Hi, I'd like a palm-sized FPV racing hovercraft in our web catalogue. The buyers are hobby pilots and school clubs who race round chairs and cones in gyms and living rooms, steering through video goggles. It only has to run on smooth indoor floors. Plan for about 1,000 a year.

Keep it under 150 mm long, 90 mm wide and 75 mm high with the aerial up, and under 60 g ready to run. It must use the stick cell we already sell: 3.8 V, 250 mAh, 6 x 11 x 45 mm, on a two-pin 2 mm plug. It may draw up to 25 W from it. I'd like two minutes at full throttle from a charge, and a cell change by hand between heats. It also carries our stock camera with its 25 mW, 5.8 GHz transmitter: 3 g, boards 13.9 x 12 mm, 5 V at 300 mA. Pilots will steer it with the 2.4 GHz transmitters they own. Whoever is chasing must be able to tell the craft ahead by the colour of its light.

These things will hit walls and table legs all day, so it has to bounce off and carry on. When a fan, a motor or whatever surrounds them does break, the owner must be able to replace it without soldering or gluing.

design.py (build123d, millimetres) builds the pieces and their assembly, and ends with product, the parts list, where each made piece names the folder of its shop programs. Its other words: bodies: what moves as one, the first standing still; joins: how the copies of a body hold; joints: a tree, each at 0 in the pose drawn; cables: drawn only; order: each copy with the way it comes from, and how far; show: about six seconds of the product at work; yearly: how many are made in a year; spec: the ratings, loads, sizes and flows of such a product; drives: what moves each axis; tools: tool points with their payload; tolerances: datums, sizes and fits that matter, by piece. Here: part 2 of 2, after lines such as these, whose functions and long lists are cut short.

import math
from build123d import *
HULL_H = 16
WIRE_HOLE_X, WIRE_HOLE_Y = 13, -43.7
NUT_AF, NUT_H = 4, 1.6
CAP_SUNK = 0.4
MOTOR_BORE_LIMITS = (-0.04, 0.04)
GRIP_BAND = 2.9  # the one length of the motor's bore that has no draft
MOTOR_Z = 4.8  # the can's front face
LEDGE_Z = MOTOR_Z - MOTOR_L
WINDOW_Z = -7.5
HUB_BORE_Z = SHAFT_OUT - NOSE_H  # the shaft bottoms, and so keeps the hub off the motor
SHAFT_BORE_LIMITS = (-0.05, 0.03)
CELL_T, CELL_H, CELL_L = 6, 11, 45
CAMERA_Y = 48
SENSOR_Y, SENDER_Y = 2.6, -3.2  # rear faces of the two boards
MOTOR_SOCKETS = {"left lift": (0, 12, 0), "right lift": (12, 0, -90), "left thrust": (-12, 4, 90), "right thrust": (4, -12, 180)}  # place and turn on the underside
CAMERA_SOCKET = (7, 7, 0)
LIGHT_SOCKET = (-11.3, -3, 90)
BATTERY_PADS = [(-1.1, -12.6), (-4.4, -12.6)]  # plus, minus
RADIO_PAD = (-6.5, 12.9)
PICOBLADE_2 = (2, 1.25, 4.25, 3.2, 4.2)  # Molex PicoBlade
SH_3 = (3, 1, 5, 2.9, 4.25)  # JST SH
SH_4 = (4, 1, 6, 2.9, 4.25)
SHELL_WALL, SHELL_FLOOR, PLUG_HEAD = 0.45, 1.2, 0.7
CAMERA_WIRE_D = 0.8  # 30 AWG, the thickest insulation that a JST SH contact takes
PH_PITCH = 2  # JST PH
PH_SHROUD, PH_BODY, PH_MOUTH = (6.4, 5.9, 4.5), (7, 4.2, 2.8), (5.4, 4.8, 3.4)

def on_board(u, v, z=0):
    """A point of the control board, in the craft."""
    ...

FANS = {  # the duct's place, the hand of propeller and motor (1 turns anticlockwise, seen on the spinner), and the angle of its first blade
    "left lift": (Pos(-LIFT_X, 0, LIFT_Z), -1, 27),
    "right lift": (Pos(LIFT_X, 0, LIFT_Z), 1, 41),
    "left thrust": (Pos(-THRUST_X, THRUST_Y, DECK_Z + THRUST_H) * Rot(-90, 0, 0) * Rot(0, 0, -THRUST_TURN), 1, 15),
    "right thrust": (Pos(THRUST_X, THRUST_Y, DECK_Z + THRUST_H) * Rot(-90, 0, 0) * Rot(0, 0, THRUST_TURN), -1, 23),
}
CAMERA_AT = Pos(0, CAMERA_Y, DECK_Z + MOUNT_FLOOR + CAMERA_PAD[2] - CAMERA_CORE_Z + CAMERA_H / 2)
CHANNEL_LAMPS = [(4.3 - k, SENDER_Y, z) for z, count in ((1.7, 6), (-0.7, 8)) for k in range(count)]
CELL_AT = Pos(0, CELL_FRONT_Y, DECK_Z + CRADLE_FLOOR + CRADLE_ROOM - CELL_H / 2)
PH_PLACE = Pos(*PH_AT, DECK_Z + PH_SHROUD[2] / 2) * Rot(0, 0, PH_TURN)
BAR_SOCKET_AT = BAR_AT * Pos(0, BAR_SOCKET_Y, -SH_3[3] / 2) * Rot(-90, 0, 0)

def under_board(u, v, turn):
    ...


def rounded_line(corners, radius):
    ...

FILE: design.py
def loom(corners, radius, colours, d, start, end, turns=0):
    """Wires side by side along a line with rounded corners. start, end: the way and pitch from one wire to the next there."""
    line = rounded_line(corners, radius)
    count = round(line.length / (radius * 0.6))
    spots = [line.position_at(k / count) for k in range(count + 1)]
    ways = [line.tangent_at(k / count) for k in range(count + 1)]
    across = [Vector(start)]
    for way in ways:
        across.append((across[-1] - way * across[-1].dot(way)).normalized())
    miss = math.degrees(math.atan2(across[-1].cross(Vector(end)).dot(ways[-1]), across[-1].dot(Vector(end))))
    twist = miss + 360 * turns
    wires = []
    for n, colour in enumerate(colours):
        points = []
        for k, (spot, way, side) in enumerate(zip(spots, ways, across[1:])):
            pitch = Vector(start).length if k == 0 else Vector(end).length if k == count else d + 0.03
            turned = side.rotate(Axis((0, 0, 0), way), twist * min(max((k - 1) / (count - 2), 0), 1))
            points.append(spot + turned * pitch * (n - (len(colours) - 1) / 2))
        heads = [ways[0], *[(b - a).normalized() for a, b in zip(points, points[2:])], ways[-1]]
        wires.append({"d": d, "finish": f"{colour} plastic", "through": [["hull", [round(c, 2) for c in p], [round(c, 3) for c in h]] for p, h in zip(points, heads)]})
    return wires


def point(place, x=0, y=0, z=0):
    return (place * Pos(x, y, z)).position


def way(place, x=0, y=0, z=0):
    return point(place, x, y, z) - place.position


def into_plug(at, kind, z, x=0):
    """The last two corners of a lead that comes along at height z and rises into a plug under the board."""
    tail = point(under_board(*at), x, 0, kind[4] + PLUG_HEAD)
    return [(tail.X, tail.Y, z), tail]


def motor_lead(name):
    """The white wire is plus and goes to pin 1 of the plug. The two hands of motor carry it on opposite brushes, and so turn opposite ways."""
    place, hand, angle = FANS[name]
    s = math.copysign(1, place.position.X)
    cap = point(place, 0, -1.4, LEDGE_Z + CAP_SUNK)
    if "lift" in name:
        corners, turns = [cap, (cap.X, cap.Y, 1.7), (s * 19, -12, 1.7), *into_plug(MOTOR_SOCKETS[name], PICOBLADE_2, 3.6)], 1
    else:
        corners, turns = [cap, (cap.X, -56.5, cap.Z), (s * 14.5, -54.5, 35), (s * 12.8, -44.6, 29), (s * WIRE_HOLE_X, -44.2, 3.6), *into_plug(MOTOR_SOCKETS[name], PICOBLADE_2, 3.6)], 6
    return loom(corners, 2.4, ("white", "#d8d8d0"), 0.6, way(place, hand), way(under_board(*MOTOR_SOCKETS[name]), PICOBLADE_2[1]), turns)


def camera_leads():
    pins, back = way(under_board(*CAMERA_SOCKET), SH_4[1]), CAMERA_Y + SENDER_Y
    video = [(-6.2, back, 29.3), (-8.2, 40.6, 29.8), (-0.2, 37.2, 22.5), (-0.2, 37.2, 10), (-5, 22, 10), (-1.2, 4, 10), (-1.2, -8, 3), *into_plug(CAMERA_SOCKET, SH_4, 3, 1)]
    power = [(-5.2, back, 25.8), (-4.2, 40.6, 26), (2.2, 37.4, 24.8), (2.2, 37.4, 10), (-2.4, 22, 10), (1.2, 4, 10), (1.2, -8, 3), *into_plug(CAMERA_SOCKET, SH_4, 3, -1)]
    return loom(video, 3.5, ("#e0b820", "#5870a8"), CAMERA_WIRE_D, (0, 0, -1), pins) + loom(power, 3.5, ("#d02828", "black"), CAMERA_WIRE_D, (-0.7, 0, -0.7), pins)


def light_lead():
    tail, z = point(BAR_SOCKET_AT, z=SH_3[4] + PLUG_HEAD), HULL_H - 0.6
    corners = [tail, (0, tail.Y, z), (0, -56.8, z), (-10, -56.8, z - 2), (-10.5, -43, 4), *into_plug(LIGHT_SOCKET, SH_3, 4)]
    return loom(corners, 1.7, ("black", "#d02828", "#e0b820"), 0.5, (SH_3[1], 0, 0), way(under_board(*LIGHT_SOCKET), SH_3[1]))


def battery_leads():
    plus, minus = (on_board(*pad) for pad in BATTERY_PADS)
    root, tail = (plus + minus) / 2, point(PH_PLACE, PH_BODY[0])
    craft = [root, (root.X, root.Y, 6), (6.2, -53, 6), (4.4, -52.4, 21.5), point(PH_PLACE, PH_BODY[0] + 8), tail]
    tabs, mouth = point(CELL_AT, 0, -CELL_L, 1), point(PH_PLACE, -PH_SHROUD[0])
    cell = [tabs, (0, -63, tabs.Z), (-13, -63.5, 23.5), (-29, -57.5, 27), point(PH_PLACE, -PH_SHROUD[0] - 5), mouth]
    colours, poles = ("#d02828", "black"), way(PH_PLACE, y=-PH_PITCH)
    return loom(craft, 5.3, colours, 1.4, minus - plus, poles) + loom(cell, 4.3, colours, 1.2, (0, 0, PH_PITCH), poles)


def radio_aerial():
    """A quarter wave at 2.4 GHz, 31 mm."""
    root = on_board(*RADIO_PAD)
    return loom([root, (root.X, root.Y, 7), (-27, -24, 7), (-27, -38.5, 7)], 2.4, ("grey",), 0.6, (1, 0, 0), (1, 0, 0))


MOTOR = "coreless motor 6 x 15, shaft 0.8, 3.7 V, 70000 rpm"  # without load: 19000 rpm a volt
MOTOR_CW, MOTOR_CCW = f"{MOTOR}, clockwise", f"{MOTOR}, anticlockwise"  # sold in pairs; the sense is seen on the shaft, with plus on pin 1
CAMERA = "FPV camera with 5.8 GHz 25 mW transmitter 13.9 x 12, 3.3 to 5.5 V, 300 mA"
CELL = "lithium polymer stick cell 3.8 V 250 mAh 30C with protection board, 6 x 11 x 45"
PRINTED, LIME = "#161616 plastic", "#d3dc8c translucent plastic"
DUCTS, PROPS, CANS, SHAFTS = ([f"{name} {copy}" for copy in ("CW-1", "CCW-1", "CCW-2", "CW-2")] for name in ("Duct", "Propeller", "Motor can", "Motor shaft"))  # in the order of FANS
CAMERA_PARTS = ["Camera boards-1", "Camera lens-1", "Camera button-1", "Aerial feed-1", "Aerial-1", *[f"Channel lamp-{k + 1}" for k in range(len(CHANNEL_LAMPS))]]
UP, DOWN, AHEAD, ASTERN = [0, 0, 1], [0, 0, -1], [0, 1, 0], [0, -1, 0]


def copies(name, *numbers):
    return [f"{name}-{n}" for n in numbers]


def put(names, side, travel):
    return {"put": names, "from": side, "travel": travel}


def fan_steps(n, lip):
    """The motor goes into its socket, and the propeller onto the shaft, from the lip's side."""
    return [{"put": [DUCTS[n - 1]]}, put([CANS[n - 1], SHAFTS[n - 1]], lip, 25), put([PROPS[n - 1]], lip, 12)]


def thrust_group(n):
    steps = [{"put": [f"Motor holder-{n - 2}"]}, {"put": [f"Holder nut-{n - 2}"], "path": [[0, 0, NUT_H + 0.2], [10, 0, 0]]}, put([DUCTS[n - 1]], AHEAD, 20), *fan_steps(n, AHEAD)[1:]]
    return {"group": f"thrust fan {n - 2}", "steps": steps}


def thrust_plug(n):
    """A thrust motor's plug comes from astern, goes down through its hole in the deck and rises into its socket."""
    name = list(FANS)[n - 1]
    at = under_board(*MOTOR_SOCKETS[name]).position
    across = [math.copysign(WIRE_HOLE_X, at.X) - at.X, WIRE_HOLE_Y - at.Y, 0]
    return {"put": [f"Motor plug-{n}"], "path": [[0, 0, -4.5], across, [0, 0, 15.5], [0, -30, 0]]}


def press_bore(z, limits):
    """The limits of a moulded bore on the piece's axis, to which its core pin is ground."""
    return {"features": [{"at": [0, 0, z], "size": list(limits)}]}


def spin(lift, left, right):
    """Turns that the fans have made so far, each in its own sense."""
    return {name: FANS[name][1] * 360 * turns for name, turns in zip(FANS, (lift, lift, left, right))}


product = {
    "name": "FPV racing hovercraft",
    "yearly": 1000,
    "pieces": {
        "Deck": {"folder": "deck", "material": "FR4", "finish": "#2a2826 plastic"},
        "Hull": {"folder": "hull", "material": "foam", "finish": "#242222 foam"},  # EVA
        "Duct CW": {"folder": "duct_cw", "material": "PP", "finish": LIME},
        "Duct CCW": {"folder": "duct_ccw", "material": "PP", "finish": LIME},
        "Propeller CW": {"folder": "propeller_cw", "material": "PA6", "finish": "white plastic"},
        "Propeller CCW": {"folder": "propeller_ccw", "material": "PA6", "finish": "white plastic"},
        "Motor holder": {"folder": "motor_holder", "material": "PETG", "finish": PRINTED},
        "Battery holder": {"folder": "battery_holder", "material": "PETG", "finish": PRINTED},
        "Camera mount": {"folder": "camera_mount", "material": "PETG", "finish": PRINTED},
        "Control board": {"folder": "control_board", "material": "FR4", "finish": "black plastic"},
        "Light bar": {"folder": "light_bar", "material": "FR4", "finish": "black plastic"},
        "Motor can CW": {"bought": MOTOR_CW, "material": "steel, nickel plated", "finish": "nickel", "grams": 1.8},
        "Motor can CCW": {"bought": MOTOR_CCW, "material": "steel, nickel plated", "finish": "nickel", "grams": 1.8},
        "Motor shaft CW": {"bought": MOTOR_CW, "material": "stainless steel", "finish": "steel", "grams": 0.09},
        "Motor shaft CCW": {"bought": MOTOR_CCW, "material": "stainless steel", "finish": "steel", "grams": 0.09},
        "Holder screw": {"bought": "ISO7045 M2x6"},
        "Holder nut": {"bought": "ISO4032 M2"},
        "Mount screw": {"bought": "ISO7045 M2x6", "finish": "blackened steel"},
        "Cradle screw": {"bought": "ISO7045 M2x4", "finish": "blackened steel"},
        "Mount nut": {"bought": "ISO4032 M2"},
        "Board screw": {"bought": "ISO7045 M2x8", "finish": "blackened steel"},
        "Board nut": {"bought": "ISO4032 M2"},
        "Board spacer": {"bought": "round spacer M2 x 3, bore 2.2, outside 4, nylon", "material": "nylon", "finish": "black plastic", "grams": 0.03},
        "USB socket": {"bought": "USB micro B socket, side entry, Amphenol 10118193", "material": "stainless steel", "finish": "nickel", "grams": 0.2},
        "Motor socket": {"bought": "PicoBlade header, 2 ways, 1.25 mm", "material": "nylon", "finish": "white plastic", "grams": 0.06},
        "Motor plug": {"bought": "PicoBlade plug, 2 ways, 1.25 mm", "material": "nylon", "finish": "white plastic", "grams": 0.04},
        "Camera socket": {"bought": "JST SH top-entry header, 4 ways", "material": "nylon", "finish": "white plastic", "grams": 0.09},
        "Camera plug": {"bought": "JST SH plug, 4 ways", "material": "nylon", "finish": "white plastic", "grams": 0.05},
        "Light socket": {"bought": "JST SH top-entry header, 3 ways", "material": "nylon", "finish": "white plastic", "grams": 0.08},
        "Bar socket": {"bought": "JST SH side-entry header, 3 ways", "material": "nylon", "finish": "#d8d4cc plastic", "grams": 0.08},
        "Light plug": {"bought": "JST SH plug, 3 ways", "material": "nylon", "finish": "#d8d4cc plastic", "grams": 0.04},
        "Tail lamp": {"bought": "WS2812B-V5 addressable LED 5 x 5, 5 V 0.25 W, 3.3 V data", "material": "nylon", "finish": "#ece6dc plastic", "grams": 0.12},
        "Light pad": {"bought": "double-sided foam tape pad 8 x 6 x 3", "material": "foam", "finish": "#242222 foam", "grams": 0.02},
        "Camera pad": {"bought": "double-sided foam tape pad 10 x 4 x 1.1", "material": "foam", "finish": "#242222 foam", "grams": 0.01},
        "Cell pad": {"bought": "self-adhesive foam pad 6 x 14 x 3", "material": "foam", "finish": "#242222 foam", "grams": 0.03},
        "Camera boards": {"bought": CAMERA, "material": "circuit board", "finish": "#1e1a18 plastic", "grams": 1.5},
        "Camera lens": {"bought": CAMERA, "material": "ABS and glass", "finish": "black plastic", "grams": 0.9},
        "Camera button": {"bought": CAMERA, "material": "nylon", "finish": "#cfc6b0 plastic", "grams": 0.04},
        "Channel lamp": {"bought": CAMERA, "material": "epoxy", "finish": "#d8b080 plastic", "grams": 0.001},
        "Aerial feed": {"bought": CAMERA, "material": "copper", "finish": "copper", "grams": 0.1},
        "Aerial": {"bought": CAMERA, "material": "brass in heat-shrink", "finish": "#2e3032 plastic", "grams": 0.45},
        "Battery plug": {"bought": "JST PH shrouded plug, 2 ways, 2.0 mm, solid pins", "material": "nylon", "finish": "#f4f0e4 plastic", "grams": 0.25},
        "Cell plug": {"bought": "JST PH plug, 2 ways, 2.0 mm", "material": "nylon", "finish": "#f4f0e4 plastic", "grams": 0.1},
        "Cell": {"bought": CELL, "material": "foil pouch, lithium polymer", "finish": "silver foil", "grams": 5.9},
        "Cell tape": {"bought": CELL, "material": "circuit board under polyimide tape", "finish": "#d88a20 plastic", "grams": 0.4},
    },
    "bodies": {"hull": ["Deck-1"], **{f"{name} rotor": [shaft, prop] for name, shaft, prop in zip(FANS, SHAFTS, PROPS)}},
    "joins": [
        ["Hull-1", "Deck-1", "glue"],
        *[[duct, "Deck-1", "snap"] for duct in DUCTS[:2]],  # pressing the inboard barb in, from the chamber, frees a cracked duct
        *[[duct, f"Motor holder-{n}", "snap"] for n, duct in enumerate(DUCTS[2:], 1)],  # spreading the sleeve's slit frees a cracked duct
        *[[can, duct, "press"] for can, duct in zip(CANS, DUCTS)],
        *[[prop, shaft, "press"] for prop, shaft in zip(PROPS, SHAFTS)],
        *[[part, "Control board-1", "solder"] for part in (*copies("Motor socket", 1, 2, 3, 4), "Camera socket-1", "Light socket-1", "USB socket-1")],
        *[[part, "Light bar-1", "solder"] for part in (*copies("Tail lamp", 1, 2, 3, 4), "Bar socket-1")],
        # The plugs are held by their friction locks and contacts, and come out by hand
        *[[f"Motor plug-{n}", f"Motor socket-{n}", "press"] for n in (1, 2, 3, 4)],
        ["Camera plug-1", "Camera socket-1", "press"],
        ["Light plug-1", "Light socket-1", "press"],
        ["Light plug-2", "Bar socket-1", "press"],
        ["Cell plug-1", "Battery plug-1", "press"],
        *[[pad, other, "glue"] for pad in copies("Light pad", 1, 2) for other in ("Hull-1", "Light bar-1")],
        *[["Camera pad-1", other, "glue"] for other in ("Camera mount-1", "Camera boards-1")],
        ["Cell pad-1", "Battery holder-1", "glue"],  # the cell slides in over it to the strap, and is held there by about 6 N of friction
        ["Cell tape-1", "Cell-1", "glue"],
    ],
    "tolerances": {
        **{f"Duct {hand}": press_bore(WINDOW_Z + GRIP_BAND / 2, MOTOR_BORE_LIMITS) for hand in ("CW", "CCW")},
        **{f"Propeller {hand}": press_bore(HUB_BORE_Z / 2, SHAFT_BORE_LIMITS) for hand in ("CW", "CCW")},
    },
    "joints": [{"name": name, "type": "hinge", "on": "hull", "moves": f"{name} rotor", "at": list(point(place, z=MOTOR_Z)), "axis": list(way(place, z=1))} for name, (place, hand, angle) in FANS.items()],
    # Direct drive, 0.5 mN m an ampere and 1.23 ohm: 0.5 mN m at 1.2 A and 45000 rpm on 3.8 V, 1.5 mN m at stall.
    "drives": [{"joint": name, "by": [can, shaft], "rated": 0.0005, "peak": 0.0015, "speed": 45000 * 6, "brake": False} for name, can, shaft in zip(FANS, CANS, SHAFTS)],
    "tools": [{"on": "Camera mount-1", "at": list(CAMERA_AT.position), "payload_kg": 0.003}],
    # VBAT, 3.8 V, 5.9 A at full power: the cell and its protection board, through the PH pair and 22 AWG leads, to J1 of the control board. It sags to 3.3 V at half charge.
    # As on craft of this kind, the PH pair (2 A) and the motor plugs (1 A) run above their catalogue ratings for the few minutes of a charge; the pulse width ramps up, so that no fan starts at its stall current.
    # +5V, 0.6 A: step-up converter U5 from VBAT, down to 2.8 V; it feeds the camera (0.3 A), the light bar (0.25 A) and the display chip U4 (0.06 A).
    # +3V3, 0.09 A: low-dropout regulator U6 from VBAT; its loads run down to 2.4 V, below the cell's cut-off.
    # It feeds the processor U1, the gyro U2 and the 2.4 GHz receiver U3, whose wire aerial hangs in the chamber.
    # Left lift (CW), right lift (CCW), left thrust (CCW) and right thrust motor (CW), 1.2 A each: low-side switches Q1 to Q4 (5 A), sockets J2 to J5 with plus on pin 1, a twisted pair each.
    # Camera: socket J6, four wires (5 V, ground, video from the sensor, video with the display to the transmitter).
    # Light bar: socket J7, three wires (5 V, data, ground). Settings: USB socket J8, behind the TVS array U7.
    # J8 carries data only: the cell is charged off the craft, on the charger sold with it.
    # There is no brake, encoder or stop button: the gyro closes the yaw loop, disarming or a lost signal shuts Q1 to Q4, and pulling the PH pair cuts everything.
    "cables": [*[wire for name in FANS for wire in motor_lead(name)], *camera_leads(), *light_lead(), *battery_leads(), *radio_aerial()],
    "order": [
        {"put": ["Deck-1"]},
        put(copies("Board screw", 1, 2, 3), UP, 25),
        put(["Battery holder-1", "Camera mount-1"], UP, 15),
        put([*copies("Mount screw", 1, 2), "Cradle screw-1"], UP, 25),
        put(copies("Mount nut", 1, 2, 3), DOWN, 8),
        put(["Cell pad-1"], ASTERN, 20),
        put(["Camera pad-1"], UP, 12),
        {"group": "controller", "steps": [{"put": ["Control board-1"]}, put([*copies("Motor socket", 1, 2, 3, 4), "Camera socket-1", "Light socket-1"], DOWN, 8), put(["USB socket-1"], UP, 8)]},
        put(copies("Board spacer", 1, 2, 3), DOWN, 10),
        put(["@controller"], DOWN, 15),
        put(copies("Board nut", 1, 2, 3), DOWN, 10),
        *[step for n in (1, 2) for step in ({"group": f"lift fan {n}", "steps": fan_steps(n, UP)}, put([f"@lift fan {n}"], UP, 35))],
        *[step for n in (3, 4) for step in (thrust_group(n), put([f"@thrust fan {n - 2}"], UP, 30), put([f"Holder screw-{n - 2}"], DOWN, 15))],
        put(CAMERA_PARTS, UP, 20),
        *[thrust_plug(n) for n in (3, 4)],
        put([*copies("Motor plug", 1, 2), "Camera plug-1", "Light plug-1"], DOWN, 8),
        put(["Hull-1"], DOWN, 25),
        {"group": "tail light", "steps": [{"put": ["Light bar-1"]}, put(copies("Tail lamp", 1, 2, 3, 4), ASTERN, 6), put(["Bar socket-1"], AHEAD, 6), put(["Light plug-2"], UP, 8), put(copies("Light pad", 1, 2), AHEAD, 6)]},
        put(["@tail light"], ASTERN, 15),
        put(["Cell-1", "Cell tape-1"], ASTERN, 60),
        put(["Battery plug-1"], UP, 15),
        put(["Cell plug-1"], list(way(PH_PLACE, x=-1)), 15),
    ],
    "show": [
        {"light": True, "seconds": 0.4},
        {"move": spin(3, 0, 0), "seconds": 1.2},
        {"move": spin(7, 4, 4), "seconds": 1.4, "steady": True},
        {"move": spin(10, 8, 5), "seconds": 1.2, "steady": True},
        {"move": spin(13, 9, 9), "seconds": 1.2, "steady": True},
        {"move": spin(15, 10, 10), "seconds": 0.8},
    ],
    # The lift fans give about 105 Pa on 3.8 V and 83 Pa on 3.3 V.
    "spec": {"grams": 58, "volts": 3.8, "watts": 25},
}
